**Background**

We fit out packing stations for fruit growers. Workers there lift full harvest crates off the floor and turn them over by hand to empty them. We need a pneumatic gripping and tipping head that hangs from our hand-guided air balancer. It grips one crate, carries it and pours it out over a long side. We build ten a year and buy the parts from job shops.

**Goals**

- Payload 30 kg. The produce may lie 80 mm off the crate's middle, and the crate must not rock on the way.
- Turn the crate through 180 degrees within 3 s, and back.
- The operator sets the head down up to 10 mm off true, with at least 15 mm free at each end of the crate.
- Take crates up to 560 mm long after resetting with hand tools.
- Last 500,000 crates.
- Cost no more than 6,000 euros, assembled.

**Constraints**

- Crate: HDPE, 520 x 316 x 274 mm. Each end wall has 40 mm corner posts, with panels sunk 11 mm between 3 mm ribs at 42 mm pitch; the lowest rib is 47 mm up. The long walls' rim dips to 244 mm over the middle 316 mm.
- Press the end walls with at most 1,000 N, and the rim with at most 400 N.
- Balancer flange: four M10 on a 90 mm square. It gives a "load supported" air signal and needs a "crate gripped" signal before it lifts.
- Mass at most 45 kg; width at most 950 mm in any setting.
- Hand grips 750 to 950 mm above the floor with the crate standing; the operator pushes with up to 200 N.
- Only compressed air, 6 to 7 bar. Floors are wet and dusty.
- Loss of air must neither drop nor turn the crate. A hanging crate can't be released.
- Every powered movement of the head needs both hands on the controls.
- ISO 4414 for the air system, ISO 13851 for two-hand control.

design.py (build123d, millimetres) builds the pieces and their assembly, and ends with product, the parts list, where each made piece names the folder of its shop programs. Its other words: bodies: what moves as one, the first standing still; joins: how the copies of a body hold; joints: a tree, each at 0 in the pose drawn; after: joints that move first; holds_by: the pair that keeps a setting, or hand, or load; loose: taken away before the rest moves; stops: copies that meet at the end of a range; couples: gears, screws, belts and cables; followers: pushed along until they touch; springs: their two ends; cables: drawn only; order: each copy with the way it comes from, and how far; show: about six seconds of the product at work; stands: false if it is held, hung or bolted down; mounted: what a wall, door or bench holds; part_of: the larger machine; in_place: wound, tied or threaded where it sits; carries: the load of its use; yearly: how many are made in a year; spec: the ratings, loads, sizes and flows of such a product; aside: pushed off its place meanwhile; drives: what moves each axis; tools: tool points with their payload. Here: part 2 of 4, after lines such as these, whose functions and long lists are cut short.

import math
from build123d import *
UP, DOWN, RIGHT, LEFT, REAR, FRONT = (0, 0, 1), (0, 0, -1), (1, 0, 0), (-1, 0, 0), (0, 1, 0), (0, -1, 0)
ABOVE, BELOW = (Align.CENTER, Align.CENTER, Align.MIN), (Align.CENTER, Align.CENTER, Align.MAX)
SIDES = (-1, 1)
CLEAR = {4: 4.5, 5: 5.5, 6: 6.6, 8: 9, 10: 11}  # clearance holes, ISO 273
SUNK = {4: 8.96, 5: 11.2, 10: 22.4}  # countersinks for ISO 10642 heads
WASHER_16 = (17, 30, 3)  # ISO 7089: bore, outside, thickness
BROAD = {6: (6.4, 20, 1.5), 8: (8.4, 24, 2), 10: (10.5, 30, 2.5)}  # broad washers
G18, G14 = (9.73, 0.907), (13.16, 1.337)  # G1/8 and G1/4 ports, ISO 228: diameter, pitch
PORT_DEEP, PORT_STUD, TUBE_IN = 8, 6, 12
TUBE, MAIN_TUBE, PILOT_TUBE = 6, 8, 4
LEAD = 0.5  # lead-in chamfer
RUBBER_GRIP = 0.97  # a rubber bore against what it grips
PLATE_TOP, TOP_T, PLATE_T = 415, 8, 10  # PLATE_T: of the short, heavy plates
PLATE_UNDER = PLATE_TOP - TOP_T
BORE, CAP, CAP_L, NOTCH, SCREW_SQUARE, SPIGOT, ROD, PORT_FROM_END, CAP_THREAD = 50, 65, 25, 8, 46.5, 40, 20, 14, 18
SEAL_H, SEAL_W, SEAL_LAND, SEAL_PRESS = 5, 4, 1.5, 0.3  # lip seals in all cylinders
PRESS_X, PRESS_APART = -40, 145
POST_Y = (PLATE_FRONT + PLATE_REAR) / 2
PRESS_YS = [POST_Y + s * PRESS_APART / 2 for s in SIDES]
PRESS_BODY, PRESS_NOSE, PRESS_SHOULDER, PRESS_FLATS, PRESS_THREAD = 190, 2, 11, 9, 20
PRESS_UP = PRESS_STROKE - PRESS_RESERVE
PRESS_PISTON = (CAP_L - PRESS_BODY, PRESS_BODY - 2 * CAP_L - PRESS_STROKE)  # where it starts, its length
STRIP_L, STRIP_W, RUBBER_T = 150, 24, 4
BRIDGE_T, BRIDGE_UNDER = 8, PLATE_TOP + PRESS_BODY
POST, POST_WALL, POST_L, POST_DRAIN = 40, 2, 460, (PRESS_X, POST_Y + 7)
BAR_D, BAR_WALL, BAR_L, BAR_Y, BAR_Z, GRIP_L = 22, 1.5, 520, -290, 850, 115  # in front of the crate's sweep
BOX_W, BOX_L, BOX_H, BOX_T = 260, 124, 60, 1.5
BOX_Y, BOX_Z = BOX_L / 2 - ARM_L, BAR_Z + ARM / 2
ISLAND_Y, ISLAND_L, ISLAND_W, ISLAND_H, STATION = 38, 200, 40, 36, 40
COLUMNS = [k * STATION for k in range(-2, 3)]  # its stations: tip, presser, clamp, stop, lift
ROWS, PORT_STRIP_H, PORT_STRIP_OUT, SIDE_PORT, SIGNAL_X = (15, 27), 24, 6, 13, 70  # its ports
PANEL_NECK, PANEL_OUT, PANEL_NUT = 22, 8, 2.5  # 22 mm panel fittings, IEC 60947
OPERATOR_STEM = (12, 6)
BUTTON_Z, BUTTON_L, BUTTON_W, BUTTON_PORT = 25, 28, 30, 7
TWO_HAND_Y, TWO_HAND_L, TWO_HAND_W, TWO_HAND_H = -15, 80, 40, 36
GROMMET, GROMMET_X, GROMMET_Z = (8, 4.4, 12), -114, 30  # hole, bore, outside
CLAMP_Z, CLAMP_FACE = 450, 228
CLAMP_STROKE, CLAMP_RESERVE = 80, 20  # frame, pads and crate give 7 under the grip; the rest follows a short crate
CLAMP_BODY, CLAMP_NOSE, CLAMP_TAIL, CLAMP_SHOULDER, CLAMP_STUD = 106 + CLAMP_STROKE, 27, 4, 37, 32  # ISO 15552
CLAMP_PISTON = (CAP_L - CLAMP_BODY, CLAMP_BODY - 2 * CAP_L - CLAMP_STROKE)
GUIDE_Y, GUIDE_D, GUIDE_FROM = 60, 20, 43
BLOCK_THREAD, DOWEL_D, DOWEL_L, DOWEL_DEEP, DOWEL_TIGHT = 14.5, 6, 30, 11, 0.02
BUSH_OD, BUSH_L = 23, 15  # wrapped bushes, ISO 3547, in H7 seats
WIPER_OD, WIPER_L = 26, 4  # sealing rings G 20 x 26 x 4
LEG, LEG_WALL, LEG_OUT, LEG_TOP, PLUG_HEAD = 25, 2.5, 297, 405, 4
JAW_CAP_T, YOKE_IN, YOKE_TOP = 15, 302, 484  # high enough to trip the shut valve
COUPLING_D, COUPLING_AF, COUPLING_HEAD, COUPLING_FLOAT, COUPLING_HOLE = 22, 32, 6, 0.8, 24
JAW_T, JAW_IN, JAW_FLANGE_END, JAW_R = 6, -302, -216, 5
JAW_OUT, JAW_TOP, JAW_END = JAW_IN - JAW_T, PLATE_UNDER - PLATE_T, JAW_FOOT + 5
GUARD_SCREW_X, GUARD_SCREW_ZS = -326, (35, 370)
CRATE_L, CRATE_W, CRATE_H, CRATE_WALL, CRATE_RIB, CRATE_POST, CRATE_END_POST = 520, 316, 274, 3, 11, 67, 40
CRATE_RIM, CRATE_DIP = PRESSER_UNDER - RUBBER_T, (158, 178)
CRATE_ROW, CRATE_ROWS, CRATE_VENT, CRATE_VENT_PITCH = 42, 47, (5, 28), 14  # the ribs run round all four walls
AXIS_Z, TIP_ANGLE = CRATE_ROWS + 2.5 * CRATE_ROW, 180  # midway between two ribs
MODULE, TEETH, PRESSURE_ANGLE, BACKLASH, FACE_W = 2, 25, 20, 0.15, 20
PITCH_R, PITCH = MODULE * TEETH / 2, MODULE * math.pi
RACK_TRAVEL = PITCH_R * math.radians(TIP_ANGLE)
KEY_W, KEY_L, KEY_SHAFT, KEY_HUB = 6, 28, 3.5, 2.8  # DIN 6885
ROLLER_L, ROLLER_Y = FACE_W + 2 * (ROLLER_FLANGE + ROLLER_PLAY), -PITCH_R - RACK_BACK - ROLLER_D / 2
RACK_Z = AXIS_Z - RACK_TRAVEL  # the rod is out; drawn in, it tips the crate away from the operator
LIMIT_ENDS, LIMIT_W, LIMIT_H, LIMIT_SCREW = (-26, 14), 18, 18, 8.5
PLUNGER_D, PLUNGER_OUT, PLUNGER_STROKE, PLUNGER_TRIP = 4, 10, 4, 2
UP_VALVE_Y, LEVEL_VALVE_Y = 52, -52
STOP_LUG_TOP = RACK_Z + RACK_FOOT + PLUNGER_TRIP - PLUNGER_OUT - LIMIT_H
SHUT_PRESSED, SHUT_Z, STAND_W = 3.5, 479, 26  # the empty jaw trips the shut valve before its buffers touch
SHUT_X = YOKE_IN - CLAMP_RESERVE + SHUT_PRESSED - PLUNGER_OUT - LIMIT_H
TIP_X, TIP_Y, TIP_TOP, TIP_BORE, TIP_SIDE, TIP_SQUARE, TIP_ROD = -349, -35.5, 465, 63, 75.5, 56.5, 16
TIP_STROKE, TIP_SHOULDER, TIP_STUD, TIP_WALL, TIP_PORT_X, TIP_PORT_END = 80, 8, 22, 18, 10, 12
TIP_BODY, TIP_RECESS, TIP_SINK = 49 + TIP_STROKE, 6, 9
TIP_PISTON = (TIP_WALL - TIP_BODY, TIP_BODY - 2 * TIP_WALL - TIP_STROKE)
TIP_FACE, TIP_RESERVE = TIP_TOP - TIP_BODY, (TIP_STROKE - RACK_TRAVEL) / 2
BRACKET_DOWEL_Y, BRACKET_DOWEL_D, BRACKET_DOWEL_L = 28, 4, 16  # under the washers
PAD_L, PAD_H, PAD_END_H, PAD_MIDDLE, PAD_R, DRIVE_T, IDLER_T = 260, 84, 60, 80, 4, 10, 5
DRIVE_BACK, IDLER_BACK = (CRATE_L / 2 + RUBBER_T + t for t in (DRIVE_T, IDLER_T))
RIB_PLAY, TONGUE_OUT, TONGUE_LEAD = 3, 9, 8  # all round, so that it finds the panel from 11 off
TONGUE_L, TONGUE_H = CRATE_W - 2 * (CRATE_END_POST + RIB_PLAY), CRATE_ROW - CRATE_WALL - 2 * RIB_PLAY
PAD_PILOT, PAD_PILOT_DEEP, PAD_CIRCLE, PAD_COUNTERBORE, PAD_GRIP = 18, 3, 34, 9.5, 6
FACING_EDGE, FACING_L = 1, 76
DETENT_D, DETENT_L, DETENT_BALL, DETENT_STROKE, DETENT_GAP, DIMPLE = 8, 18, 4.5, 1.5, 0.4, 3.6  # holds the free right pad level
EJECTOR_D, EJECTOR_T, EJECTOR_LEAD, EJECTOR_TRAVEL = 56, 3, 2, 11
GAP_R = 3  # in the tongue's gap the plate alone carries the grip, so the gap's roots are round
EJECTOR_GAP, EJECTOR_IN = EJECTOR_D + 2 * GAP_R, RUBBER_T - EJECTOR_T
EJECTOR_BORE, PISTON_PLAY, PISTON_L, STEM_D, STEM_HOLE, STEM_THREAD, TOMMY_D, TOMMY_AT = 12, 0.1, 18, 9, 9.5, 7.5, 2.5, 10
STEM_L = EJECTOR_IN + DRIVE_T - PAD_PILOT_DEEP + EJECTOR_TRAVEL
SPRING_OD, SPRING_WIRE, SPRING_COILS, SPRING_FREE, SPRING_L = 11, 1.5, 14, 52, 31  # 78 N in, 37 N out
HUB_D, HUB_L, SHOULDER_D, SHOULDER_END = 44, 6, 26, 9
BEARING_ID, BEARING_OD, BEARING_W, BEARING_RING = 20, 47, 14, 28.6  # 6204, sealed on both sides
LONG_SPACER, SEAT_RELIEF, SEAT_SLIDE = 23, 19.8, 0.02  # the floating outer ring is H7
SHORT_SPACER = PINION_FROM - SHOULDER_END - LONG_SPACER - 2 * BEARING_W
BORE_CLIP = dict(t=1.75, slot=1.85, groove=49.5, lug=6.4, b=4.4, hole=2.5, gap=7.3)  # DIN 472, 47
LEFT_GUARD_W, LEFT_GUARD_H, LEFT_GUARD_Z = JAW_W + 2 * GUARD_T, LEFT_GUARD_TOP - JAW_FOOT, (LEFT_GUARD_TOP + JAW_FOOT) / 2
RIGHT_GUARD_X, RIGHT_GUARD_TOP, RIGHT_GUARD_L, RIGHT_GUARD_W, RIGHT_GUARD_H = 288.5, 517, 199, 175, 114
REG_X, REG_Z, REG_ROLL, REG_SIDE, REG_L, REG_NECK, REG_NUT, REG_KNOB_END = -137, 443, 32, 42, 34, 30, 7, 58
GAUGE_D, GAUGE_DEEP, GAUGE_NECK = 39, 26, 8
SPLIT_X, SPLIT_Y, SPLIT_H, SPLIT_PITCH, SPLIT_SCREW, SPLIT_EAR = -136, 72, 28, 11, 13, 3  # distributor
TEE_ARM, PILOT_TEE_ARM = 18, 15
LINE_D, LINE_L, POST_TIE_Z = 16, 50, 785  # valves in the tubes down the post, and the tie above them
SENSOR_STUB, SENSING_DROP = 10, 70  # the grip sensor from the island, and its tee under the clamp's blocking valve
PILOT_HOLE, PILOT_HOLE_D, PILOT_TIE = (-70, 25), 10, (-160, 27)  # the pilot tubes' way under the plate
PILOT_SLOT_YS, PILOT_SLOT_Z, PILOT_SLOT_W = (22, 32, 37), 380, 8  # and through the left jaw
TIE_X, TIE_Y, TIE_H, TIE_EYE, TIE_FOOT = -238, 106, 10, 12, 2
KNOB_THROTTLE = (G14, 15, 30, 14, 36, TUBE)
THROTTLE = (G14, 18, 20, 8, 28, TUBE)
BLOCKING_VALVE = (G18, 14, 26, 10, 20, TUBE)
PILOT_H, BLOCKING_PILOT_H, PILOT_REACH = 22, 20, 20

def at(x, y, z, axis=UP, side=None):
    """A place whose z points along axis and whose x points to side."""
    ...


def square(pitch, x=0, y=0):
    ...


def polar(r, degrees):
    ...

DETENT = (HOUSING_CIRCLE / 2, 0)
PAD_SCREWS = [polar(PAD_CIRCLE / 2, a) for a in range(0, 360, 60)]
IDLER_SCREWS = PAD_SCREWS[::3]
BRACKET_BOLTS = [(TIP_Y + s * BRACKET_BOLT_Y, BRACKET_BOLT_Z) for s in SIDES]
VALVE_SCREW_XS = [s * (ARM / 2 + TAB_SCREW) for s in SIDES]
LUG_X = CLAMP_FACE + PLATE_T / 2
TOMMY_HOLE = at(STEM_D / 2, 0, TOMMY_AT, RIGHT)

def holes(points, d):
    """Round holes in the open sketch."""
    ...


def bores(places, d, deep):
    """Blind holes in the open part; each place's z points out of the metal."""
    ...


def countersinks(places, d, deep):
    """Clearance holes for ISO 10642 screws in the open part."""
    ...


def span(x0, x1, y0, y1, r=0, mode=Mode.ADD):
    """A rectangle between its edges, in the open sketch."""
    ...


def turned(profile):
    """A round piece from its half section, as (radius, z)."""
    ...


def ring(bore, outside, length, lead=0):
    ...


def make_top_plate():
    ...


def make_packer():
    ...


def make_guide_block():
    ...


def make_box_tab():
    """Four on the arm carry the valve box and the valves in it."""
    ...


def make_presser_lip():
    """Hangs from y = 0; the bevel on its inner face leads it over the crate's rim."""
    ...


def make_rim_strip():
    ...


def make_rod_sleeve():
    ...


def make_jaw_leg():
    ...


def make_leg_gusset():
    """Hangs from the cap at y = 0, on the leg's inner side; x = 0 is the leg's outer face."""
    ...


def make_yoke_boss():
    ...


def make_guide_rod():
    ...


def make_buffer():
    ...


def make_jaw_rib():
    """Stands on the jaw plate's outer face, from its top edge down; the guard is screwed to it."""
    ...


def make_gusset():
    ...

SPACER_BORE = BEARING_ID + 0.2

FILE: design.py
def make_short_spacer():
    return ring(SPACER_BORE, SHOULDER_D, SHORT_SPACER, LEAD)


def pad_outline():
    """The tipping axis passes through the origin, and x points to the rear."""
    half = [(POST_Y - PAD_L / 2, PAD_END_H / 2), (-PAD_MIDDLE / 2, PAD_H / 2), (PAD_MIDDLE / 2, PAD_H / 2), (POST_Y + PAD_L / 2, PAD_END_H / 2)]
    with BuildSketch() as outline:
        Polygon(*[(x, -y) for x, y in half], *half[::-1], align=None)
        fillet(outline.vertices(), PAD_R)
    return outline.sketch


def pad(t):
    """Its back lies on z = 0. The tongue leads in all round, turns the crate, and carries it at every angle."""
    with BuildPart() as body:
        extrude(pad_outline(), amount=t)
        with Locations((POST_Y, 0, t)):
            Box(TONGUE_L, TONGUE_H, RUBBER_T + TONGUE_OUT, align=ABOVE)
        chamfer(body.edges().group_by(Axis.Z)[-1], TONGUE_LEAD)
        bores([at(0, 0, 0, DOWN)], PAD_PILOT, PAD_PILOT_DEEP)
    return body.part


def make_drive_pad():
    with BuildPart() as body:
        add(pad(DRIVE_T))
        with BuildSketch(Plane.XZ):
            span(-EJECTOR_GAP / 2, EJECTOR_GAP / 2, DRIVE_T, DRIVE_T + RUBBER_T + TONGUE_OUT + 2 * GAP_R, GAP_R)
        extrude(amount=PAD_H / 2, both=True, mode=Mode.SUBTRACT)
        Hole(STEM_HOLE / 2)
        countersinks([at(x, y, DRIVE_T) for x, y in PAD_SCREWS], 5, DRIVE_T)
    return body.part


def make_idler_pad():
    top = IDLER_T + RUBBER_T + TONGUE_OUT
    with BuildPart() as body:
        add(pad(IDLER_T))
        with Locations(*[(x, y, top) for x, y in IDLER_SCREWS]):
            CounterBoreHole(CLEAR[5] / 2, PAD_COUNTERBORE / 2, top - PAD_GRIP)
        with Locations(DETENT):
            Cone(DIMPLE / 2, 0, DIMPLE / 2, align=ABOVE, mode=Mode.SUBTRACT)
    return body.part


def make_idler_facing():
    """A frame round the tongue."""
    with BuildPart() as facing:
        with BuildSketch():
            RectangleRounded(PAD_L - 2 * FACING_EDGE, PAD_END_H - 2 * FACING_EDGE, PAD_R)
            Rectangle(TONGUE_L + FACING_EDGE, TONGUE_H + FACING_EDGE, mode=Mode.SUBTRACT)
        extrude(amount=RUBBER_T)
    return facing.part


def make_drive_facing():
    """One end of that frame; two leave room for the ejector."""
    with BuildPart() as facing:
        add(make_idler_facing())
        split(bisect_by=Plane.YZ.offset(PAD_L / 2 - FACING_EDGE - FACING_L))
    return facing.part


def make_ejector_disc():
    """It spans two ribs, so that they slide off it whichever way the head leaves."""
    with BuildPart() as disc:
        Cylinder(EJECTOR_D / 2, EJECTOR_T, align=ABOVE)
        chamfer(disc.edges().sort_by(Axis.Z)[-1], EJECTOR_LEAD)
        countersinks([at(0, 0, EJECTOR_T)], 4, EJECTOR_T)
    return disc.part


def ejector_piston_outside():
    stem, r, end = STEM_D / 2, (EJECTOR_BORE - PISTON_PLAY) / 2, STEM_L + PISTON_L
    return [(stem - LEAD, 0), (stem, LEAD), (stem, STEM_L), (r, STEM_L), (r, end - LEAD), (r - LEAD, end)]


def make_ejector_piston():
    """Its shoulder stops on the pad; a pin in the cross hole holds it while the disc is screwed on."""
    with BuildPart() as piston:
        add(turned([(0, 0), *ejector_piston_outside(), (0, STEM_L + PISTON_L)]))
        bores([at(0, 0, 0, DOWN)], 4, STEM_THREAD)
        bores([TOMMY_HOLE], TOMMY_D, STEM_D)
    return piston.part


def make_ejector_spring():
    return ring(SPRING_OD - 2 * SPRING_WIRE, SPRING_OD, SPRING_L)


# ---------------------------------------------------------------- bought cylinders


def lip_seal(seat, runs_on):
    """A U-cup between two diameters; its heel lies on z = 0, and its lips face the pressure."""
    way = math.copysign(1, runs_on - seat)
    section = [(0, 0), (SEAL_H - 0.4, 0), (SEAL_H + SEAL_PRESS, SEAL_W - 0.5), (SEAL_H - 1, SEAL_W), (SEAL_H / 2, SEAL_W / 2), (1, SEAL_W), (-SEAL_PRESS, SEAL_W - 0.5)]
    return turned([(seat / 2 + way * r, z) for r, z in section])


def make_piston_seal(bore):
    return lip_seal(bore - 2 * SEAL_H, bore)


def make_rod_seal(d):
    return lip_seal(d + 2 * SEAL_H, d)


def piston_grooves(floor, piston):
    """Two seals, back to back."""
    return [at(0, 0, floor + SEAL_LAND + SEAL_W, DOWN), at(0, 0, floor + piston - SEAL_LAND - SEAL_W)]


def gland(nose):
    return at(0, 0, nose - SEAL_LAND, DOWN)


def profile_cylinder(length, nose):
    """The front face lies on z = 0, the rod points to +z, the ports face +y."""
    with BuildPart() as body:
        with BuildSketch(Plane.XY.offset(-CAP_L)) as barrel:
            Circle(BORE / 2 + 4.5)
            with Locations(*square(SCREW_SQUARE - 1)):
                RectangleRounded(17, 17, 6)
            fillet(barrel.vertices().filter_by(lambda v: 10 < min(abs(v.X), abs(v.Y)) and math.hypot(v.X, v.Y) < BORE / 2 + 4.51), 2)
        extrude(amount=2 * CAP_L - length)
        for face in (at(0, 0, 0), at(0, 0, -length, DOWN, LEFT)):
            end = Plane(face)
            with BuildSketch(end):
                RectangleRounded(CAP, CAP, 2)
            extrude(amount=-CAP_L)
            with BuildSketch(end):  # the corners are notched round the cap's sleeve nuts
                with Locations(*square(CAP)):
                    RectangleRounded(32, 32, 6)
                holes(square(SCREW_SQUARE), 12)
            extrude(amount=-NOTCH, mode=Mode.SUBTRACT)
            bores([face * Pos(x, y) for x, y in square(SCREW_SQUARE)], 8, CAP_THREAD)
            port = face * at(0, CAP / 2, -PORT_FROM_END, REAR)
            bores([port], G14[0], PORT_DEEP)
            bores([port], 5, 18)
            with Locations(port * Pos(18, 0, -2)):  # cushion screw
                add(ring(4, 6, 2), mode=Mode.SUBTRACT)
            bores([face * at(0, CAP / 2 - 15, -PORT_FROM_END)], 4, CAP_L)
            with Locations(*[face * at(s * CAP / 2, 0, -PORT_FROM_END, (s, 0, 0)) for s in SIDES]):
                Cylinder(4.5, 0.6, align=ABOVE)  # casting bosses
        with Locations((0, 0, 0)):
            Cylinder(SPIGOT / 2, nose, align=ABOVE)
        bores([at(0, 0, -CAP_L)], BORE, length - 2 * CAP_L)
        bores([at(0, 0, nose)], ROD + 0.1, nose + CAP_L)
        bores([gland(nose) * Pos(Z=SEAL_W)], ROD + 2 * SEAL_H, SEAL_W)
    return body.part


def piston_rod(bore, d, floor, piston, shoulder, flats):
    """Piston and rod, drawn in; flats: the spanner flats' width and length."""
    with BuildPart() as rod:
        with Locations((0, 0, floor)):
            Cylinder(bore / 2 - 0.05, piston, align=ABOVE)
            Cylinder(d / 2, shoulder - floor, align=ABOVE)
        with Locations(*piston_grooves(floor, piston)):
            add(ring(bore - 2 * SEAL_H, bore, SEAL_W), mode=Mode.SUBTRACT)
        with Locations(*[(0, s * flats[0], shoulder) for s in SIDES]):
            Box(d, flats[0], flats[1], align=BELOW, mode=Mode.SUBTRACT)
    return rod.part


def make_presser_cylinder():
    return profile_cylinder(PRESS_BODY, PRESS_NOSE)


def make_presser_rod():
    with BuildPart() as rod:
        add(piston_rod(BORE, ROD, *PRESS_PISTON, PRESS_SHOULDER, (17, PRESS_FLATS)))
        bores([at(0, 0, PRESS_SHOULDER)], 10, PRESS_THREAD)
    return rod.part


def make_clamp_cylinder():
    with BuildPart() as body:
        add(profile_cylinder(CLAMP_BODY, CLAMP_NOSE))
        with Locations((0, 0, -CLAMP_BODY)):
            Cylinder(SPIGOT / 2, CLAMP_TAIL, align=BELOW)
    return body.part


def make_clamp_rod():
    with BuildPart() as rod:
        add(piston_rod(BORE, ROD, *CLAMP_PISTON, CLAMP_SHOULDER, (17, 7)))
        with Locations((0, 0, CLAMP_SHOULDER)):
            Cylinder(16 / 2, CLAMP_STUD, align=ABOVE)
        chamfer(rod.edges().sort_by(Axis.Z)[-1], 1)
    return rod.part


TIP_PORTS = [at(TIP_PORT_X, TIP_SIDE / 2, z, REAR) for z in (TIP_PORT_END - TIP_BODY, -TIP_PORT_END)]


def make_tip_cylinder():
    """A ribbed extrusion; the front face lies on z = 0, the rod points to +z, the ports face +y."""
    with BuildPart() as body:
        with BuildSketch():
            Circle(TIP_BORE / 2 + 5)
            with Locations(*square(TIP_SQUARE)):
                RectangleRounded(TIP_SIDE - TIP_SQUARE, TIP_SIDE - TIP_SQUARE, 5)
            for turn in (0, 90):
                RectangleRounded(TIP_SIDE - 1, 20, 2, rotation=turn)
            span(0, 2 * TIP_PORT_X, 0, TIP_SIDE / 2)  # the rib that holds the ports
            holes(square(TIP_SQUARE), 6.8)
        extrude(amount=-TIP_BODY)
        bores([at(0, 0, -TIP_BODY, DOWN)], TIP_BORE, TIP_RECESS)
        bores([at(x, y, -TIP_BODY, DOWN) for x, y in square(TIP_SQUARE)], 11, TIP_SINK)
        bores([at(0, 0, -TIP_WALL)], TIP_BORE, TIP_BODY - 2 * TIP_WALL)
        bores([at(0, 0, 0)], TIP_ROD + 0.1, TIP_WALL)
        bores([gland(0) * Pos(Z=SEAL_W)], TIP_ROD + 2 * SEAL_H, SEAL_W)
        bores(TIP_PORTS, G18[0], PORT_DEEP)
        bores(TIP_PORTS, 5, 18)
        bores([at(TIP_PORT_X, TIP_SIDE / 2 - 15, -TIP_PORT_END)], 4, TIP_BODY - 2 * TIP_PORT_END)
    return body.part


def make_tip_cylinder_cap():
    with BuildPart() as cap:
        Cylinder(TIP_BORE / 2, TIP_RECESS - 1, align=ABOVE)
        bores([at(0, 0, TIP_RECESS - 1)], TIP_BORE - 6, 2)
    return cap.part


def make_tip_rod():
    with BuildPart() as rod:
        add(piston_rod(TIP_BORE, TIP_ROD, *TIP_PISTON, TIP_SHOULDER, (13, 6)))
        with Locations((0, 0, TIP_SHOULDER)):
            Cylinder(12 / 2, TIP_STUD, align=ABOVE)
        chamfer(rod.edges().sort_by(Axis.Z)[-1], 0.8)
    return rod.part


# ---------------------------------------------------------------- bought valves and fittings


def push_in(mouths):
    """Push-in sockets on the open part, each as (mouth, tube, length of its barrel)."""
    for mouth, size, length in mouths:
        with Locations(mouth):
            Cylinder(size / 2 + 2, 1.4, align=BELOW)  # release collar
            Cylinder(size / 2 + 1, 3, align=BELOW)
            with Locations((0, 0, -2.5)):
                Cylinder(size / 2 + 2.3, length - 2.5, align=BELOW)
    for mouth, size, length in mouths:
        bores([mouth], size + 0.2, TUBE_IN)
        bores([mouth], size - 2, length)


def make_banjo(thread, d, height, outlet, reach, tube, pilot=None, button=None):
    """It seats on z = 0, and the tube goes in from +x. pilot: the mouth for a 4 mm tube; button: the face of its release button."""
    with BuildPart() as banjo:
        Cylinder(thread[0] / 2, PORT_STUD, align=BELOW)
        Cylinder(d / 2, height, align=ABOVE)
        chamfer(banjo.edges().sort_by(Axis.Z)[-1], 1)
        with BuildSketch():
            RegularPolygon(d / 2 + 1, 6, major_radius=False)
        extrude(amount=2.5)
        if height - outlet > 10:  # the setting head, with its slot
            if not button:
                with Locations((0, 0, outlet + 6)):
                    add(ring(d - 4, d + 1, 1.5), mode=Mode.SUBTRACT)
            with Locations((0, 0, height)):
                Box(d / 2, 1.2, 2, mode=Mode.SUBTRACT)
        if button:
            with Locations(button):
                Cylinder(3.5, abs(button.position.X), align=BELOW)
        push_in([(at(reach, 0, outlet, RIGHT), tube, reach)] + [(pilot, PILOT_TUBE, PILOT_REACH)] * bool(pilot))
        bores([at(0, 0, -PORT_STUD, DOWN)], 6.5, PORT_STUD + outlet + 3.5)
    return banjo.part


CLAMP_BRANCH, CHECK_PILOT = (at(0, -PILOT_REACH, z, FRONT) for z in (THROTTLE[3], PILOT_H))
BLOCKING_PILOT = at(0, PILOT_REACH, BLOCKING_PILOT_H, REAR)
BLOCKING_BUTTON = at(-BLOCKING_VALVE[1] / 2 - 4, 0, BLOCKING_PILOT_H, LEFT)
LINE_IN, LINE_OUT, LINE_PILOT = at(0, 0, LINE_L / 2), at(0, 0, -LINE_L / 2, DOWN), at(PILOT_REACH, 0, 0, RIGHT)


def make_line_valve(button, tube=TUBE):
    """A piloted valve that is plugged into a tube, with or without a release button."""
    with BuildPart() as valve:
        Cylinder(LINE_D / 2, LINE_L / 2)
        chamfer(valve.edges().filter_by(GeomType.CIRCLE), 1)
        if button:
            with Locations(at(0, LINE_D / 2 + 4, 0, REAR)):
                Cylinder(3.5, LINE_D / 2, align=BELOW)
        push_in([(LINE_IN, tube, LINE_L / 2), (LINE_OUT, tube, LINE_L / 2), (LINE_PILOT, PILOT_TUBE, PILOT_REACH)])
    return valve.part


LIMIT_PORTS = [at(LIMIT_ENDS[0], s * LIMIT_W / 4, LIMIT_H / 2, LEFT) for s in SIDES]
PLUNGER_FOOT = LIMIT_H - 8


def make_limit_valve():
    with BuildPart() as valve:
        with BuildSketch():
            span(*LIMIT_ENDS, -LIMIT_W / 2, LIMIT_W / 2, 1)
            holes([(s * LIMIT_SCREW, 0) for s in SIDES], CLEAR[4])
        extrude(amount=LIMIT_H)
        bores(LIMIT_PORTS, PILOT_TUBE + 0.2, TUBE_IN)
        bores([at(0, 0, LIMIT_H)], PLUNGER_D + 0.1, LIMIT_H - PLUNGER_FOOT)
        bores([at(0, 0, PLUNGER_FOOT + 2)], PLUNGER_D + 2.1, PLUNGER_STROKE + 2)
    return valve.part


def make_limit_plunger():
    """Drawn out; its return spring is part of the valve."""
    with BuildPart() as plunger:
        with Locations((0, 0, PLUNGER_FOOT)):
            Cylinder(PLUNGER_D / 2 + 1, 2, align=ABOVE)
            Cylinder(PLUNGER_D / 2, LIMIT_H + PLUNGER_OUT - PLUNGER_FOOT, align=ABOVE)
        fillet(plunger.edges().sort_by(Axis.Z)[-1], 1)
    return plunger.part


def snap_stem(d, length):
    """A stem below z = 0 whose bead snaps into its seat."""
    return turned([(0, 0), (d / 2, 0), (d / 2, 1 - length), (d / 2 + 0.5, 1 - length), (d / 2, -length), (0, -length)])


def tee_ports(arm):
    """Both ends of its run, then the branch."""
    return [at(0, -arm, 0, FRONT), at(0, arm, 0, REAR), at(0, 0, arm)]


TEE_PORTS, PILOT_TEE_PORTS = tee_ports(TEE_ARM), tee_ports(PILOT_TEE_ARM)


def make_tee(tube, arm, branch=None):
    mouths, branch = tee_ports(arm), branch or tube
    with BuildPart() as tee:
        Cylinder(tube / 2 + 2.5, 2 * arm, rotation=(90, 0, 0))
        Cylinder(branch / 2 + 2.3, arm, align=ABOVE)
        bores(mouths[:2], tube + 0.2, TUBE_IN)
        bores(mouths[2:], branch + 0.2, TUBE_IN)
        bores(mouths[:2], tube - 2, arm)
        bores(mouths[2:], branch - 2.5, arm)
    return tee.part


SPLIT_PORTS = [at(k * SPLIT_PITCH, 0, SPLIT_H) for k in (-1, 0, 1)]


def make_distributor():
    with BuildPart() as block:
        with BuildSketch():
            SlotCenterToCenter(2 * SPLIT_PITCH, 13)
        extrude(amount=SPLIT_H - 3)
        with Locations(*SPLIT_PORTS):
            Cylinder(TUBE / 2 + 2, 3, align=BELOW)
        with BuildSketch():
            SlotCenterToCenter(2 * SPLIT_SCREW, 10, rotation=90)
            holes([(0, s * SPLIT_SCREW) for s in SIDES], CLEAR[4])
        extrude(amount=SPLIT_EAR)
        bores(SPLIT_PORTS, TUBE + 0.2, TUBE_IN)
        with Locations((0, 0, SPLIT_H - TUBE_IN)):
            Box(2 * SPLIT_PITCH + 4, 4, 5, align=BELOW, mode=Mode.SUBTRACT)  # gallery
    return block.part


REG_PORTS = [at(x * REG_SIDE / 2, y * REG_SIDE / 2, -REG_L / 2, (x, y, 0)) for x, y in ((-1, 0), (1, 0), (0, 1))]  # in, out, gauge


def make_regulator():
    """Its shoulder lies on z = 0, and the neck points to +z."""
    with BuildPart() as body:
        with BuildSketch():
            RectangleRounded(REG_SIDE, REG_SIDE, 8)
        extrude(amount=-REG_L)
        chamfer(body.edges().group_by(Axis.Z)[0], 2)
        Cylinder(REG_NECK / 2, 14, align=ABOVE)
        Cylinder(REG_NECK / 2 - 2, 28, align=ABOVE)  # spring bonnet
        with Locations(*square(REG_NECK)):  # the bonnet's four screws, sunk in the corners
            with Locations((0, 0, -2.5)):
                add(ring(5, 6.5, 2.5), mode=Mode.SUBTRACT)
            Box(6, 0.8, 2, mode=Mode.SUBTRACT)
        bores(REG_PORTS, G18[0], PORT_DEEP + 3)
        bores(REG_PORTS[:2], 6, REG_SIDE / 2)
        bores(REG_PORTS[2:], 3, REG_SIDE / 2)
    return body.part


def make_regulator_knob():
    with BuildPart() as knob:
        with Locations((0, 0, 28)):
            Cone(14.5, 13.5, REG_KNOB_END - 28, align=ABOVE)
        fillet(knob.edges().sort_by(Axis.Z)[-1], 1.5)
        with PolarLocations(15, 12, 15):
            Cylinder(1.8, REG_KNOB_END, align=ABOVE, mode=Mode.SUBTRACT)  # flutes
    return knob.part


def make_regulator_nut():
    with BuildPart() as nut:
        add(ring(REG_NECK, REG_NECK + 9, REG_NUT))
        with PolarLocations(REG_NECK / 2 + 5, 12, 15):
            Cylinder(1.6, REG_NUT, align=ABOVE, mode=Mode.SUBTRACT)
    return nut.part


GAUGE_FACE = GAUGE_NECK + GAUGE_DEEP - 5


def make_gauge_stem():
    with BuildPart() as stem:
        Box(14, 14, GAUGE_NECK, align=ABOVE)
        Cylinder(5, GAUGE_NECK + 5, align=ABOVE)
        Cylinder(G18[0] / 2, PORT_DEEP, align=BELOW)
        Cylinder(2, PORT_DEEP + 2, align=BELOW)
        bores([at(0, 0, 0)], 2, PORT_DEEP + 2)
    return stem.part


def make_gauge_case():
    with BuildPart() as case:
        with Locations((0, 0, GAUGE_NECK)):
            Cylinder(GAUGE_D / 2, GAUGE_DEEP - 2, align=ABOVE)
        fillet(case.edges().sort_by(Axis.Z)[0], 2)
        bores([at(0, 0, GAUGE_FACE + 3)], GAUGE_D - 4, 3)
        bores([at(0, 0, GAUGE_NECK, DOWN)], 10, 5)
        with Locations((0, 0, GAUGE_FACE + 3)):
            add(snap_stem(GAUGE_D - 4, 1.8), mode=Mode.SUBTRACT)
    return case.part


def make_gauge_dial():
    with BuildPart() as dial:
        with BuildSketch(Plane.XY.offset(GAUGE_FACE)):
            Circle(GAUGE_D / 2 - 2)
            holes([(0, 0)], 2)
            with PolarLocations(GAUGE_D * 0.37, 21, -45, 270, endpoint=True):
                Rectangle(2.4, 0.5, mode=Mode.SUBTRACT)  # scale
        extrude(amount=0.5)
    return dial.part


def make_gauge_pointer():
    with BuildPart() as pointer:
        with BuildSketch(Plane.XY.offset(GAUGE_FACE + 0.5)):
            Circle(2)
            Polygon((5, -1), (5, 1), (-14, 0.2), (-14, -0.2), align=None)
        extrude(amount=0.5)
        with Locations((0, 0, GAUGE_FACE)):
            Cylinder(1, 0.5, align=ABOVE)
    return pointer.part


def make_gauge_window():
    with BuildPart() as window:
        with Locations((0, 0, GAUGE_FACE + 3)):
            Cylinder(GAUGE_D / 2, 2, align=ABOVE)
            add(snap_stem(GAUGE_D - 4, 1.8))
        fillet(window.edges().sort_by(Axis.Z)[-1], 1)
    return window.part


def island_port(x, z):
    return at(x, ISLAND_W / 2 + PORT_STRIP_OUT, z, REAR)


TIP_OUTS, PRESSER_OUTS, CLAMP_OUTS, _, LIFT_OUTS = ([island_port(x, z) for z in ROWS] for x in COLUMNS)
REGULATOR_OUTS = [island_port(COLUMNS[0] - SIDE_PORT, z) for z in ROWS]
SUPPLY_PORT, SHUT_PORT = island_port(COLUMNS[3], sum(ROWS) / 2), island_port(COLUMNS[2] + SIDE_PORT, ROWS[1])
SIGNAL_PORTS = [at(s * SIGNAL_X, -ISLAND_W / 2, ROWS[0], FRONT) for s in SIDES]
PANEL_Z = BOX_H - BOX_T
OPERATORS = [Pos(x, 0, PANEL_Z + PANEL_OUT) for x in COLUMNS]


def make_valve_island():
    """Sub-base with push-in ports and five panel valves; those of presser and clamp have a regulator plate."""
    with BuildPart() as island:
        with BuildSketch():
            RectangleRounded(ISLAND_L, ISLAND_W, 2)
        extrude(amount=ISLAND_H)
        with BuildSketch(Plane(island_port(0, sum(ROWS) / 2))):
            RectangleRounded(ISLAND_L, PORT_STRIP_H, 2)
        extrude(amount=-2 * PORT_STRIP_OUT)
        with Locations(*[(x, 0, PANEL_Z) for x in COLUMNS]):
            Box(28, ISLAND_W, PANEL_Z - ISLAND_H, align=BELOW)
            Cylinder(PANEL_NECK / 2, PANEL_OUT, align=ABOVE)
        with Locations(*OPERATORS):
            add(snap_stem(*OPERATOR_STEM), mode=Mode.SUBTRACT)
        with Locations(*[at(x, -ISLAND_W / 2, ISLAND_H + 8, FRONT) for x in COLUMNS[1:3]]):  # the regulators' locked setting screws
            add(hexagon(10, 3))
            Cylinder(3, 8, align=ABOVE)
        bores([SUPPLY_PORT, *REGULATOR_OUTS], MAIN_TUBE + 0.2, TUBE_IN)
        bores(TIP_OUTS + PRESSER_OUTS + CLAMP_OUTS, TUBE + 0.2, TUBE_IN)
        bores([SHUT_PORT, *LIFT_OUTS, *SIGNAL_PORTS], PILOT_TUBE + 0.2, TUBE_IN)
        bores([at(x, 0, 0, DOWN) for x in VALVE_SCREW_XS], 5, 12)
    return island.part


def make_stop_button():
    with BuildPart() as button:
        with Locations((0, 0, 8)):
            Cylinder(PANEL_NECK / 2 - 2, 8, align=BELOW)
            Cylinder(20, 12, align=ABOVE)
        fillet(button.edges().sort_by(Axis.Z)[-1], 8)
        add(snap_stem(*OPERATOR_STEM))
    return button.part


def make_lift_lever():
    with BuildPart() as lever:
        Cone(PANEL_NECK / 2 - 1, 4, 8, align=ABOVE)
        Cone(3, 6, 45, align=ABOVE)
        fillet(lever.edges().sort_by(Axis.Z)[-1], 4)
        add(snap_stem(*OPERATOR_STEM))
    return lever.part


def make_selector_knob():
    with BuildPart() as knob:
        Cylinder(PANEL_NECK / 2 - 1, 4, align=ABOVE)
        with BuildSketch():
            SlotOverall(PANEL_NECK - 3, 7, rotation=45)
        extrude(amount=18)
        fillet(knob.edges().group_by(Axis.Z)[-1], 1.5)
        add(snap_stem(*OPERATOR_STEM))
    return knob.part


BUTTON_IN, BUTTON_OUT = (at(x, 0, -BUTTON_L, DOWN) for x in (BUTTON_PORT, -BUTTON_PORT))


def make_button_valve():
    with BuildPart() as valve:
        with BuildSketch():
            RectangleRounded(BUTTON_W, BUTTON_W, 3)
        extrude(amount=-BUTTON_L)
        Cylinder(PANEL_NECK / 2, PANEL_OUT, align=ABOVE)
        with Locations((0, 0, PANEL_OUT)):
            add(snap_stem(*OPERATOR_STEM), mode=Mode.SUBTRACT)
        bores([BUTTON_IN, BUTTON_OUT], PILOT_TUBE + 0.2, TUBE_IN)
    return valve.part


def make_button():
    with BuildPart() as button:
        Cylinder(PANEL_NECK / 2 - 1.5, 7, align=ABOVE)
        fillet(button.edges().sort_by(Axis.Z)[-1], 2)
        add(snap_stem(*OPERATOR_STEM))
    return button.part


TWO_HAND_INS = [at(s * TWO_HAND_L / 2, -12, 12, (s, 0, 0)) for s in SIDES]
TWO_HAND_OUT = at(-TWO_HAND_L / 2, 10, GROMMET_Z - BOX_T, LEFT)


def make_two_hand_valve():
    with BuildPart() as valve:
        with BuildSketch():
            RectangleRounded(TWO_HAND_L, TWO_HAND_W, 3)
        extrude(amount=TWO_HAND_H)
        bores([*TWO_HAND_INS, TWO_HAND_OUT], PILOT_TUBE + 0.2, TUBE_IN)
        bores([at(x, 0, 0, DOWN) for x in VALVE_SCREW_XS], 5, 12)
    return valve.part


def make_grommet():
    hole, bore, outside = GROMMET
    with BuildPart() as grommet:
        with Locations((0, 0, -2.5)):
            add(ring(bore, outside, BOX_T + 5, 1))
        add(ring(hole, 2 * outside, BOX_T), mode=Mode.SUBTRACT)
    return grommet.part


def make_tube_tie():
    """Drawn shut round two tubes that run along z, side by side in x."""
    with BuildPart() as tie:
        with BuildSketch():
            SlotCenterToCenter(TUBE, TUBE + 2.2)
            SlotCenterToCenter(TUBE, TUBE + 0.2, mode=Mode.SUBTRACT)
        extrude(amount=1.25, both=True)
        with Locations((0, TUBE / 2 + 2.5)):
            Box(5, 3.6, 4.7)
    return tie.part


def make_anchor_tie():
    with BuildPart() as tie:
        with Locations(at(0, 0, TIE_H, RIGHT)):
            add(make_tube_tie())
        Box(6, 6, TIE_H - TUBE / 2 - 0.6, align=ABOVE)
        with BuildSketch():
            with Locations((0, TIE_EYE / 2)):
                SlotCenterToCenter(TIE_EYE, 10, rotation=90)
            holes([(0, TIE_EYE)], CLEAR[4])
        extrude(amount=TIE_FOOT)
    return tie.part


def make_post_tie():
    """Drawn shut round the post and the row of tubes on its left wall."""
    left, half = -POST / 2 - TUBE - 0.4, POST / 2
    with BuildPart() as tie:
        with BuildSketch():
            span(left - 1, half + 1, -half - 1, half + 1, 4)
            span(left, half, -half, half, 3, Mode.SUBTRACT)
        extrude(amount=2.4, both=True)
        with Locations((half + 3, 0)):
            Box(5, 6, 7)
    return tie.part


# ---------------------------------------------------------------- other bought parts


def make_grip():
    with BuildPart() as grip:
        Cylinder(BAR_D / 2 + 4, GRIP_L + 3, align=ABOVE)
        fillet(grip.edges().sort_by(Axis.Z)[-1], 5)
        Cylinder(BAR_D / 2 + 8, 4, align=ABOVE)
        bores([at(0, 0, 0, DOWN)], BAR_D * RUBBER_GRIP, GRIP_L)
    return grip.part


def make_plug(side, wall):
    # Its barbed ribs are drawn as a plain shank
    inside = side - 2 * wall
    with BuildPart() as plug:
        with BuildSketch():
            RectangleRounded(side, side, 2 * wall)
        extrude(amount=-PLUG_HEAD)
        fillet(plug.edges().group_by(Axis.Z)[0], 1.6)
        with BuildSketch():
            RectangleRounded(inside, inside, wall)
            RectangleRounded(inside - 4, inside - 4, 0.5, mode=Mode.SUBTRACT)
        extrude(amount=8)
    return plug.part


def make_wiper():
    """Its lip faces z = 0."""
    r, lip = WIPER_OD / 2, GUIDE_D / 2 - SEAL_PRESS
    return turned([(r, 0), (r, WIPER_L), (lip + 1, WIPER_L), (lip, 0.5), (lip + 0.8, 0.3), (r - 1.2, WIPER_L - 1.2), (r - 1.2, 0)])


GREASE_NIPPLE_D = 6  # thread, major diameter
GREASE_NIPPLE_DEEP = 5.5  # length of the thread
GREASE_NIPPLE_AF = 7  # hexagon, across flats
GREASE_NIPPLE_BODY = 3  # height of the hexagon
GREASE_NIPPLE_ANGLE = 0  # the head's lean from the thread's axis
GREASE_NIPPLE_Z = 3  # height at which the head's axis leaves the thread's
GREASE_NIPPLE_OUT = 0  # along the head's axis to its foot
GREASE_NIPPLE_HEAD = 6.5  # diameter of the head's bead, which the coupler grips


def make_grease_nipple_nipple():
    lean = math.radians(GREASE_NIPPLE_ANGLE)
    along = (math.sin(lean), 0, math.cos(lean))
    with BuildPart() as nipple:
        Cylinder(GREASE_NIPPLE_D / 2, GREASE_NIPPLE_DEEP, align=(Align.CENTER, Align.CENTER, Align.MAX))
        chamfer(nipple.edges().group_by(Axis.Z)[0], 0.6)
        with BuildSketch():
            RegularPolygon(GREASE_NIPPLE_AF / 2, 6, major_radius=False, rotation=30)  # a flat faces +x
        extrude(amount=GREASE_NIPPLE_BODY)
        with BuildSketch(Plane(origin=(0, 0, GREASE_NIPPLE_Z), x_dir=(along[2], 0, -along[0]), z_dir=(0, -1, 0))):  # half the head
            f = GREASE_NIPPLE_OUT
            Polygon((0, 0), (3, 0), (3, f), (2.45, f + 1.4), (2.45, f + 2.8), (GREASE_NIPPLE_HEAD / 2, f + 3.8), (GREASE_NIPPLE_HEAD / 2, f + 4.9), (1.6, f + 7.5), (0, f + 7.5), align=None)
        revolve(axis=Axis((0, 0, GREASE_NIPPLE_Z), along))
        with Locations(Plane(origin=(0, 0, GREASE_NIPPLE_Z), x_dir=(along[2], 0, -along[0]), z_dir=along).offset(GREASE_NIPPLE_OUT + 7.5)):
            Cylinder(1, 1, mode=Mode.SUBTRACT)
            with Locations((0, 0, -0.9)):
                Sphere(0.9)  # the ball that closes it
        with Locations((0, 0, -GREASE_NIPPLE_DEEP)):
            Cylinder(1.25, GREASE_NIPPLE_DEEP + GREASE_NIPPLE_Z, align=(Align.CENTER, Align.CENTER, Align.MIN), mode=Mode.SUBTRACT)
    return nipple.part


def make_ball_plunger():
    """Its nose lies on z = 0; the rolled-in rim keeps the ball."""
    with BuildPart() as body:
        Cylinder(DETENT_D / 2, DETENT_L, align=BELOW)
        chamfer(body.edges().filter_by(GeomType.CIRCLE), 0.6)
        bores([at(0, 0, 0)], DETENT_BALL - 0.06, 0.3)
        bores([at(0, 0, -0.3)], DETENT_BALL + 0.1, 0.6 * DETENT_L)
        with BuildSketch(Plane.XY.offset(-DETENT_L)):
            RegularPolygon(DETENT_D / 4, 6, major_radius=False)
        extrude(amount=3.2, mode=Mode.SUBTRACT)
    return body.part


def make_plunger_ball():
    with BuildPart() as ball:
        Sphere(DETENT_BALL / 2)
    return ball.part


def make_guide_bush():
    return ring(GUIDE_D, BUSH_OD, BUSH_L, 0.3)


def make_inner_ring():
    return ring(BEARING_ID, BEARING_RING, BEARING_W)


def make_outer_ring():
    with BuildPart() as outer:
        add(ring(BEARING_RING + 0.1, BEARING_OD, BEARING_W))
        bores([at(0, 0, BEARING_W), at(0, 0, 0, DOWN)], 40, 0.3)  # the seals lie below the faces
    return outer.part


def make_bore_circlip(t, groove, lug, b, hole, gap, **_):
    eyes = [(s * (gap / 2 + hole), hole - groove / 2 + lug / 3) for s in SIDES]
    with BuildPart() as clip:
        with BuildSketch():
            Circle(groove / 2)
            holes([(0, -0.2 * b)], groove - 1.6 * b)
            with Locations(*eyes):
                Circle(hole * 1.1)
            span(-gap / 2, gap / 2, -groove, 0, mode=Mode.SUBTRACT)
            holes(eyes, hole)
        extrude(amount=t)
    return clip.part


def make_shaft_circlip(t, groove, lug, b, hole, gap, **_):
    across = gap / 2 + hole
    eyes = [(s * across, -math.sqrt((groove / 2 + lug - hole) ** 2 - across**2)) for s in SIDES]
    with BuildPart() as clip:
        with BuildSketch():
            with Locations((0, 0.2 * b)):
                Circle(groove / 2 + 0.8 * b)
            with Locations(*eyes):
                Circle(hole * 1.05)
            holes([(0, 0)], groove)
            span(-gap / 2, gap / 2, -groove, 0, mode=Mode.SUBTRACT)
            holes(eyes, hole)
        extrude(amount=t)
    return clip.part


def make_key():
    with BuildPart() as key:
        with BuildSketch():
            SlotOverall(KEY_L, KEY_W)
        extrude(amount=KEY_W)
        chamfer(key.edges().filter_by(Plane.XY), 0.3)
    return key.part


def make_dowel(d, length):
    with BuildPart() as dowel:
        Cylinder(d / 2, length, align=ABOVE)
        chamfer(dowel.edges().filter_by(GeomType.CIRCLE), d / 10)
    return dowel.part


def shank(d, length):
    return [(0, -length), (d / 2 - 0.6, -length), (d / 2, 0.6 - length), (d / 2, 0)]


def with_socket(blank, key, top, deep):
    with BuildPart() as screw:
        add(blank)
        with BuildSketch(Plane.XY.offset(top)):
            RegularPolygon(key / 2, 6, major_radius=False)
        extrude(amount=-deep, mode=Mode.SUBTRACT)
    return screw.part


def hexagon(flats, height):
    corner, edge = flats * 0.58, flats * 0.06
    with BuildPart() as head:
        with BuildSketch():
            RegularPolygon(flats / 2, 6, major_radius=False)
        extrude(amount=height)
        add(turned([(0, 0), (flats * 0.49, 0), (corner, edge), (corner, height - edge), (flats * 0.49, height), (0, height)]), mode=Mode.INTERSECT)
    return head.part


def make_cap_screw(d, length):
    """ISO 4762."""
    head, key = {4: (7, 3), 5: (8.5, 4), 6: (10, 5), 8: (13, 6)}[d]
    return with_socket(turned([*shank(d, length), (head / 2, 0), (head / 2, 0.9 * d), (head / 2 - d / 12, d), (0, d)]), key, d, 0.55 * d)


def make_button_screw(d, length):
    """ISO 7380."""
    head, high, key = {4: (7.6, 2.2, 2.5), 5: (9.5, 2.75, 3), 8: (14, 4.4, 5)}[d]
    with BuildPart() as blank:
        with BuildSketch(Plane.XZ):
            with BuildLine():
                Polyline((0.24 * head, high), (0, high), *shank(d, length), (head / 2, 0), (head / 2, 0.15 * high))
                RadiusArc((head / 2, 0.15 * high), (0.24 * head, high), -0.55 * head)
            make_face()
        revolve(axis=Axis.Z)
    return with_socket(blank.part, key, high, 0.6 * high)

def make_sunk_screw(d, length):
    """ISO 10642."""
    head, key = SUNK[d], {4: 2.5, 5: 3, 10: 6}[d]
    return with_socket(turned([*shank(d, length)[:-1], (d / 2, (d - head) / 2), (head / 2, 0), (0, 0)]), key, 0, 0.44 * d)


def make_hex_bolt(d, length):
    """ISO 4017."""
    with BuildPart() as bolt:
        add(hexagon(*{6: (10, 4), 8: (13, 5.3), 10: (16, HEAD_10)}[d]))
        add(turned([*shank(d, length), (0, 0)]))
    return bolt.part


def make_set_screw(d, length):
    """ISO 4026."""
    return with_socket(turned([*shank(d, length), (0, 0)]), d / 2, 0, 0.4 * length)


HEAD_10 = 6.4
NUTS = {10: (16, 5), 12: (18, 6), 16: (24, 8)}  # ISO 4035: flats, height


def make_nut(d):
    with BuildPart() as nut:
        add(hexagon(*NUTS[d]))
        Hole(d / 2)
    return nut.part


def make_pinion_nut():
    """M16 x 1.5 with a nylon insert."""
    with BuildPart() as nut:
        add(hexagon(24, 14.8))
        with Locations(nut.faces().sort_by(Axis.Z)[-1]):
            Cone(11.3, 9.6, 4.8, align=ABOVE)
        Hole(16 / 2)
    return nut.part


def make_panel_nut():
    with BuildPart() as nut:
        with BuildSketch():
            RegularPolygon(13, 6, major_radius=False)
            holes([(0, 0)], PANEL_NECK)
        extrude(amount=PANEL_NUT)
    return nut.part


def make_crate():
    """The vented harvest crate that the head works on; its foot lies on z = 0."""
    high, dip = CRATE_H, CRATE_RIM
    thick, panel, end_panel = CRATE_RIB + CRATE_WALL, CRATE_L / 2 - CRATE_POST, CRATE_W / 2 - CRATE_END_POST
    ribs, flutes = [CRATE_ROWS + k * CRATE_ROW for k in range(5)], CRATE_L / 2 - 31
    with BuildPart() as crate:
        with BuildSketch():
            RectangleRounded(CRATE_L, CRATE_W, 10)
        extrude(amount=high)
        with BuildSketch(Plane.XY.offset(CRATE_WALL)):
            RectangleRounded(CRATE_L - 2 * thick, CRATE_W - 2 * thick, 14)
        extrude(amount=high, mode=Mode.SUBTRACT)
        for s in SIDES:
            with BuildSketch(Plane.XZ.offset(s * CRATE_W / 2)):  # long walls, sunk between their ribs
                span(-panel, panel, 8, high - 8)
                Polygon((-CRATE_DIP[0] - 5, dip - 7), (CRATE_DIP[0] + 5, dip - 7), (CRATE_DIP[1] + 9, high), (-CRATE_DIP[1] - 9, high), align=None, mode=Mode.SUBTRACT)
                with Locations(*[(0, z) for z in [*ribs, dip + 8]]):
                    Rectangle(CRATE_L, CRATE_WALL, mode=Mode.SUBTRACT)
                with Locations(*[(k * CRATE_VENT_PITCH, high / 2) for k in (-10, -7, 0, 7, 10)]):
                    Rectangle(CRATE_WALL, high, mode=Mode.SUBTRACT)
                for side in SIDES:  # braces under the dip's corners
                    top, foot = side * CRATE_DIP[0], side * 10 * CRATE_VENT_PITCH
                    Polygon((top - 2, dip), (foot - 2, ribs[-1]), (foot + 2, ribs[-1]), (top + 2, dip), align=None, mode=Mode.SUBTRACT)
            extrude(amount=-s * CRATE_RIB, mode=Mode.SUBTRACT)
            with BuildSketch(Plane.XZ.offset(s * CRATE_W / 2)):  # fluted patches on the corner posts
                with Locations(*[(side * flutes, z) for side in SIDES for z in (36, high - 32)]):
                    with GridLocations(0, 5, 1, 5):
                        Rectangle(40, 2.5)
                with Locations(*[(side * flutes, z) for side in SIDES for z in (83, high - 84)]):
                    with GridLocations(4, 0, 7, 1):
                        Rectangle(2, 38)
                with Locations(*[(side * flutes, high - 55) for side in SIDES]):
                    Circle(4.5)
            extrude(amount=-s, mode=Mode.SUBTRACT)
            with BuildSketch(Plane.YZ.offset(s * CRATE_L / 2)):  # short walls
                span(-end_panel, end_panel, 8, high - 12)
                with Locations(*[(0, z) for z in ribs]):
                    Rectangle(CRATE_W, CRATE_WALL, mode=Mode.SUBTRACT)
            extrude(amount=-s * CRATE_RIB, mode=Mode.SUBTRACT)
        with BuildSketch(Plane.XZ):  # the dip in the rim, and the vents
            Polygon((-CRATE_DIP[0], dip), (CRATE_DIP[0], dip), (CRATE_DIP[1], high), (-CRATE_DIP[1], high), align=None)
            with Locations(*[((k + 0.5) * CRATE_VENT_PITCH, z + CRATE_ROW / 2) for k in range(-13, 13) for z in ribs[:-1]]):
                Rectangle(*CRATE_VENT)
        extrude(amount=CRATE_W, both=True, mode=Mode.SUBTRACT)
        with BuildSketch(Plane.YZ):  # hand holes
            with Locations((0, high - 38)):
                RectangleRounded(110, 32, 12)
        extrude(amount=CRATE_L, both=True, mode=Mode.SUBTRACT)
        bores([at(a * (CRATE_L / 2 - 9), b * (CRATE_W / 2 - 9), high) for a in SIDES for b in SIDES], 6, 10)  # in the rim's corners
    return crate.part


# ---------------------------------------------------------------- places

FLIP = Rot(180, 0, 0)
PRESS_CYLINDERS = [at(PRESS_X, y, PLATE_TOP, DOWN, FRONT) for y in PRESS_YS]
CLAMP_CYLINDER = at(CLAMP_FACE, 0, CLAMP_Z, RIGHT)
TIP_CYLINDER = at(TIP_X, TIP_Y, TIP_FACE, DOWN, LEFT)
PRESS_RODS_AT = [place * Pos(Z=PRESS_UP) for place in PRESS_CYLINDERS]
CLAMP_ROD_AT, TIP_ROD_AT = CLAMP_CYLINDER * Pos(Z=CLAMP_RESERVE), TIP_CYLINDER * Pos(Z=TIP_RESERVE + RACK_TRAVEL)
DRIVE, IDLER = at(-DRIVE_BACK, 0, AXIS_Z, LEFT), at(IDLER_BACK, 0, AXIS_Z, RIGHT)
DRIVE_PAD, IDLER_PAD = DRIVE * FLIP, IDLER * FLIP
EJECTOR = DRIVE_PAD * Pos(Z=DRIVE_T + EJECTOR_IN)
BALL_Z = (DETENT_BALL * math.sqrt(2) - DIMPLE) / 2  # the ball's middle, seated in its dimple
BALL_IN = BALL_Z - DETENT_GAP + DETENT_STROKE - DETENT_BALL / 2
BEARINGS = [hub * Pos(Z=SHOULDER_END + k * (BEARING_W + gap)) for hub, gap in ((DRIVE, LONG_SPACER), (IDLER, 0)) for k in (0, 1)]
RACK = at(TIP_X + FACE_W / 2, -PITCH_R, RACK_Z, LEFT, UP)
ROLLER_PIN = at(JAW_OUT, ROLLER_Y, AXIS_Z, LEFT)
COUPLING = at(YOKE_IN - COUPLING_FLOAT, 0, CLAMP_Z, RIGHT)
LEFT_GUARD_SEATS = [at(GUARD_SCREW_X, s * LEFT_GUARD_W / 2, z, (0, s, 0)) for s in SIDES for z in GUARD_SCREW_ZS]
GUARD_SEATS = [*LEFT_GUARD_SEATS, at(LUG_X, 0, RIGHT_GUARD_TOP)]
JAW_BOLT_SEATS = [at(JAW_IN, y, z, RIGHT) for y, z in [*BRACKET_BOLTS, (ROLLER_Y, AXIS_Z)]]
REGULATOR = at(REG_X, 0, REG_Z, FRONT) * Rot(Z=REG_ROLL)
GAUGE = REGULATOR * REG_PORTS[2]
BOX = Pos(PRESS_X, BOX_Y, BOX_Z)
ISLAND, TWO_HAND = BOX * Pos(0, ISLAND_Y, BOX_T), BOX * Pos(0, TWO_HAND_Y, BOX_T)
BUTTONS = [at(PRESS_X + s * (BOX_W / 2 - BOX_T), BAR_Y, BOX_Z + BUTTON_Z, (s, 0, 0)) for s in SIDES]
BOX_GROMMET = BOX * at(GROMMET_X, BOX_L / 2 - BOX_T, GROMMET_Z, REAR)
UP_VALVE, LEVEL_VALVE = at(PRESS_X, UP_VALVE_Y, PLATE_UNDER, DOWN), Pos(TIP_X, LEVEL_VALVE_Y, STOP_LUG_TOP)
SHUT_VALVE = at(SHUT_X, 0, SHUT_Z, RIGHT)
DISTRIBUTOR = Pos(SPLIT_X, SPLIT_Y, PLATE_TOP)
ANCHORS = [Pos(TIE_X, TIE_Y, PLATE_TOP), at(*PILOT_TIE, PLATE_UNDER, DOWN, LEFT)]

PORT_FACE = PRESS_X - CAP / 2
TEE = Pos(PORT_FACE - KNOB_THROTTLE[3], POST_Y, PLATE_TOP + PORT_FROM_END)
LOW_THROTTLES = [at(PORT_FACE, y, PLATE_TOP + PORT_FROM_END, LEFT, (0, -s, 0)) for s, y in zip(SIDES, PRESS_YS)]
HIGH_THROTTLES = [at(PORT_FACE, y, BRIDGE_UNDER - PORT_FROM_END, LEFT, (0, *polar(1, a))) for a, y in zip((-55, -90), PRESS_YS)]
CLAMP_THROTTLE = at(CLAMP_FACE - CLAMP_BODY + PORT_FROM_END, 0, CLAMP_Z + CAP / 2, UP, LEFT)
CLAMP_CHECK = at(CLAMP_FACE - PORT_FROM_END, 0, CLAMP_Z + CAP / 2, UP, LEFT)
TIP_THROTTLES = [at(*(TIP_CYLINDER * port).position, REAR, (polar(1, a)[0], 0, polar(1, a)[1])) for port, a in zip(TIP_PORTS, (65, 85))]
INTERLOCK, CLAMP_BLOCKER, PRESSER_BLOCKER = (at(x, y, z, UP, LEFT) for x, y, z in ((-75, 3, 718), (-75, 3, 653), (TEE.position.X, POST_Y, 685)))
SENSING_TEE = at(*(CLAMP_BLOCKER * Pos(Z=-SENSING_DROP)).position, (*polar(1, 210), 0), (*polar(1, 300), 0))
GRIP_SENSOR = ISLAND * SHUT_PORT * at(0, 0, SENSOR_STUB + LINE_L / 2, DOWN, (*polar(1, 45), 0))
# The two-hand signal branches at the clamp's blocking valve, under the plate, and for both ports of the tipping cylinder
PILOT_TEES = [CLAMP_BLOCKER * at(PILOT_REACH + 2 * PILOT_TEE_ARM, 0, 0, LEFT), at(-112, PILOT_TIE[1], PLATE_UNDER - TIE_H, REAR, DOWN),
              at(-327, PILOT_SLOT_YS[0], PILOT_SLOT_Z, RIGHT)]
REG_ELBOWS = [REGULATOR * at(*port.position, (s, 0, 0), (0, *polar(1, -45))) for s, port in zip(SIDES, REG_PORTS)]

# The two tubes to the tipping cylinder arch side by side through these places; the arch and the swivels give them slack for the jaw's setting.
ARCH = [at(x, y, PLATE_TOP + z, way, (way[1], -way[0], 0)) for x, y, z, way in (
    (-112, 47, 20, (-1, 0.1, -0.1)), (-158, 58, 16, (-1, 0.6, -0.1)), (TIE_X, TIE_Y, TIE_H, LEFT),
    (-288, 38, 76, (-0.6, -0.75, 0.35)), (-319, 20, 80, (-1, -0.25, -0.1)), (-345, 15.5, 65, (-0.6, -0.05, -0.8)))]
CLAMP_TIE = at(18, -TUBE / 2, CLAMP_Z + CAP / 2 + THROTTLE[3], RIGHT)


def socket(port, way, body="frame"):
    """A tube's end in a push-in port, which it leaves (way 1) or enters (way -1)."""
    points = [[body, tuple((port * Pos(Z=z)).position), tuple(Plane(port).z_dir * way)] for z in (1 - TUBE_IN, 0)]
    return points[::way]


def outlet(place, size):
    return place * at(size[4], 0, size[3], RIGHT)


def via(x, y, height, way, body="frame"):
    """A point on a tube, by its height over the top plate."""
    return [body, (x, y, PLATE_TOP + height), tuple(Vector(way).normalized())]


def past_tie(lane):
    """Six tubes lie side by side on the post's left wall, lane 0 in front."""
    return via(PRESS_X - (POST + TUBE) / 2 - 0.2, POST_Y + (lane - 2.5) * TUBE, POST_TIE_Z - PLATE_TOP, DOWN)


def to_post(port, lane):
    """From an island's port, over the arm's edge and under the carrier flange."""
    pair, row = divmod(lane, 2)
    return [ISLAND * port, via((-64, -76, -98)[pair], -95, 443 + 9 * row, (0.1 * pair, 1, -0.55)),
            via(-63 - 8 * pair, POST_Y + (lane - 4) * TUBE, 400 + 4 * lane, (0.25 * pair, 0.5, -1)), past_tie(lane)]


def to_left_jaw(lane, slot, sag=0):
    """A pilot tube from the tie under the plate to the jaw's slot; its bow to the rear gives slack for the jaw's setting."""
    across, slot_height = (lane - 1) * PILOT_TUBE, PILOT_SLOT_Z - PLATE_TOP
    return [via(PILOT_TIE[0], PILOT_TIE[1] + across, -TOP_T - TIE_H, LEFT), via(-230 + 2 * across, 98 + 1.5 * across, -29 - sag, LEFT),
            via(JAW_IN + 2, PILOT_SLOT_YS[slot], slot_height, LEFT, "left jaw"), via(JAW_OUT - 1, PILOT_SLOT_YS[slot], slot_height, LEFT, "left jaw")]


def to_level_valve(k):
    """Down inside the left guard, behind the drive."""
    y = PILOT_SLOT_YS[k + 1]
    return [via(JAW_OUT - 20, y + 2, -58, DOWN, "left jaw"), via(JAW_OUT - 22, y + 6, -280, DOWN, "left jaw"),
            via(-392 - 6 * k, -20 - 5 * k, STOP_LUG_TOP + LIMIT_H - 8 * k - PLATE_TOP, (-0.15, -1, -0.3), "left jaw")]


def through_clamp_tie(side):
    x, y, z = (CLAMP_TIE * Pos(X=side * TUBE / 2)).position
    return via(x, y, z - PLATE_TOP, RIGHT)


def arch(side):
    bodies = ["frame"] * 3 + ["left jaw"] * 3
    return [[body, tuple((place * Pos(X=side * TUBE / 2)).position), tuple(Plane(place).z_dir)] for body, place in zip(bodies, ARCH)]


def tube(d, start, *middle, end, bodies=("frame", "frame")):
    return {"d": d, "finish": "#1496e6 plastic", "through": [*socket(start, 1, bodies[0]), *middle, *socket(end, -1, bodies[1])]}


if __name__ == "__main__":
    packer, guide_block, guide_bush, guide_rod, buffer = make_packer(), make_guide_block(), make_guide_bush(), make_guide_rod(), make_buffer()
    dowel, bracket_dowel, wiper, grease_nipple = make_dowel(DOWEL_D, DOWEL_L), make_dowel(BRACKET_DOWEL_D, BRACKET_DOWEL_L), make_wiper(), make_grease_nipple_nipple()
    presser_cylinder, presser_rod, rod_sleeve, presser_lip, rim_strip = make_presser_cylinder(), make_presser_rod(), make_rod_sleeve(), make_presser_lip(), make_rim_strip()
    jaw_leg, leg_plug, leg_gusset, yoke_boss = make_jaw_leg(), make_plug(LEG, LEG_WALL), make_leg_gusset(), make_yoke_boss()
    gusset, jaw_rib, drive_facing = make_gusset(), make_jaw_rib(), make_drive_facing()
    inner_ring, outer_ring, bore_circlip = make_inner_ring(), make_outer_ring(), make_bore_circlip(**BORE_CLIP)
    grip, panel_nut, tube_tie, anchor_tie = make_grip(), make_panel_nut(), make_tube_tie(), make_anchor_tie()
    box_tab, selector_knob, button_valve, button = make_box_tab(), make_selector_knob(), make_button_valve(), make_button()
    limit_valve, limit_plunger, pilot_tee = make_limit_valve(), make_limit_plunger(), make_tee(PILOT_TUBE, PILOT_TEE_ARM)
    piston_seal, tip_piston_seal, rod_seal = make_piston_seal(BORE), make_piston_seal(TIP_BORE), make_rod_seal(ROD)
    knob_throttle, throttle, blocking_valve = make_banjo(*KNOB_THROTTLE), make_banjo(*THROTTLE), make_banjo(*BLOCKING_VALVE, BLOCKING_PILOT, BLOCKING_BUTTON)
    cap = {size: make_cap_screw(*size) for size in ((4, 25), (5, 10), (5, 12), (6, 16), (6, 30), (6, 130), (8, 25))}
    dome = {size: make_button_screw(*size) for size in ((4, 10), (5, 16), (8, 25))}
    sunk = {size: make_sunk_screw(*size) for size in ((4, 8), (5, 16), (10, 50))}
    bolt = {size: make_hex_bolt(*size) for size in ((6, 12), (8, 20), (8, 25), (10, 20), (10, 40))}
    nut = {d: make_nut(d) for d in NUTS}
    washer, broad = ring(*WASHER_16), {d: ring(*size) for d, size in BROAD.items()}

    assembly = Compound(children=[
        Pos(Z=PLATE_UNDER) * make_top_plate(),  # Top plate-1
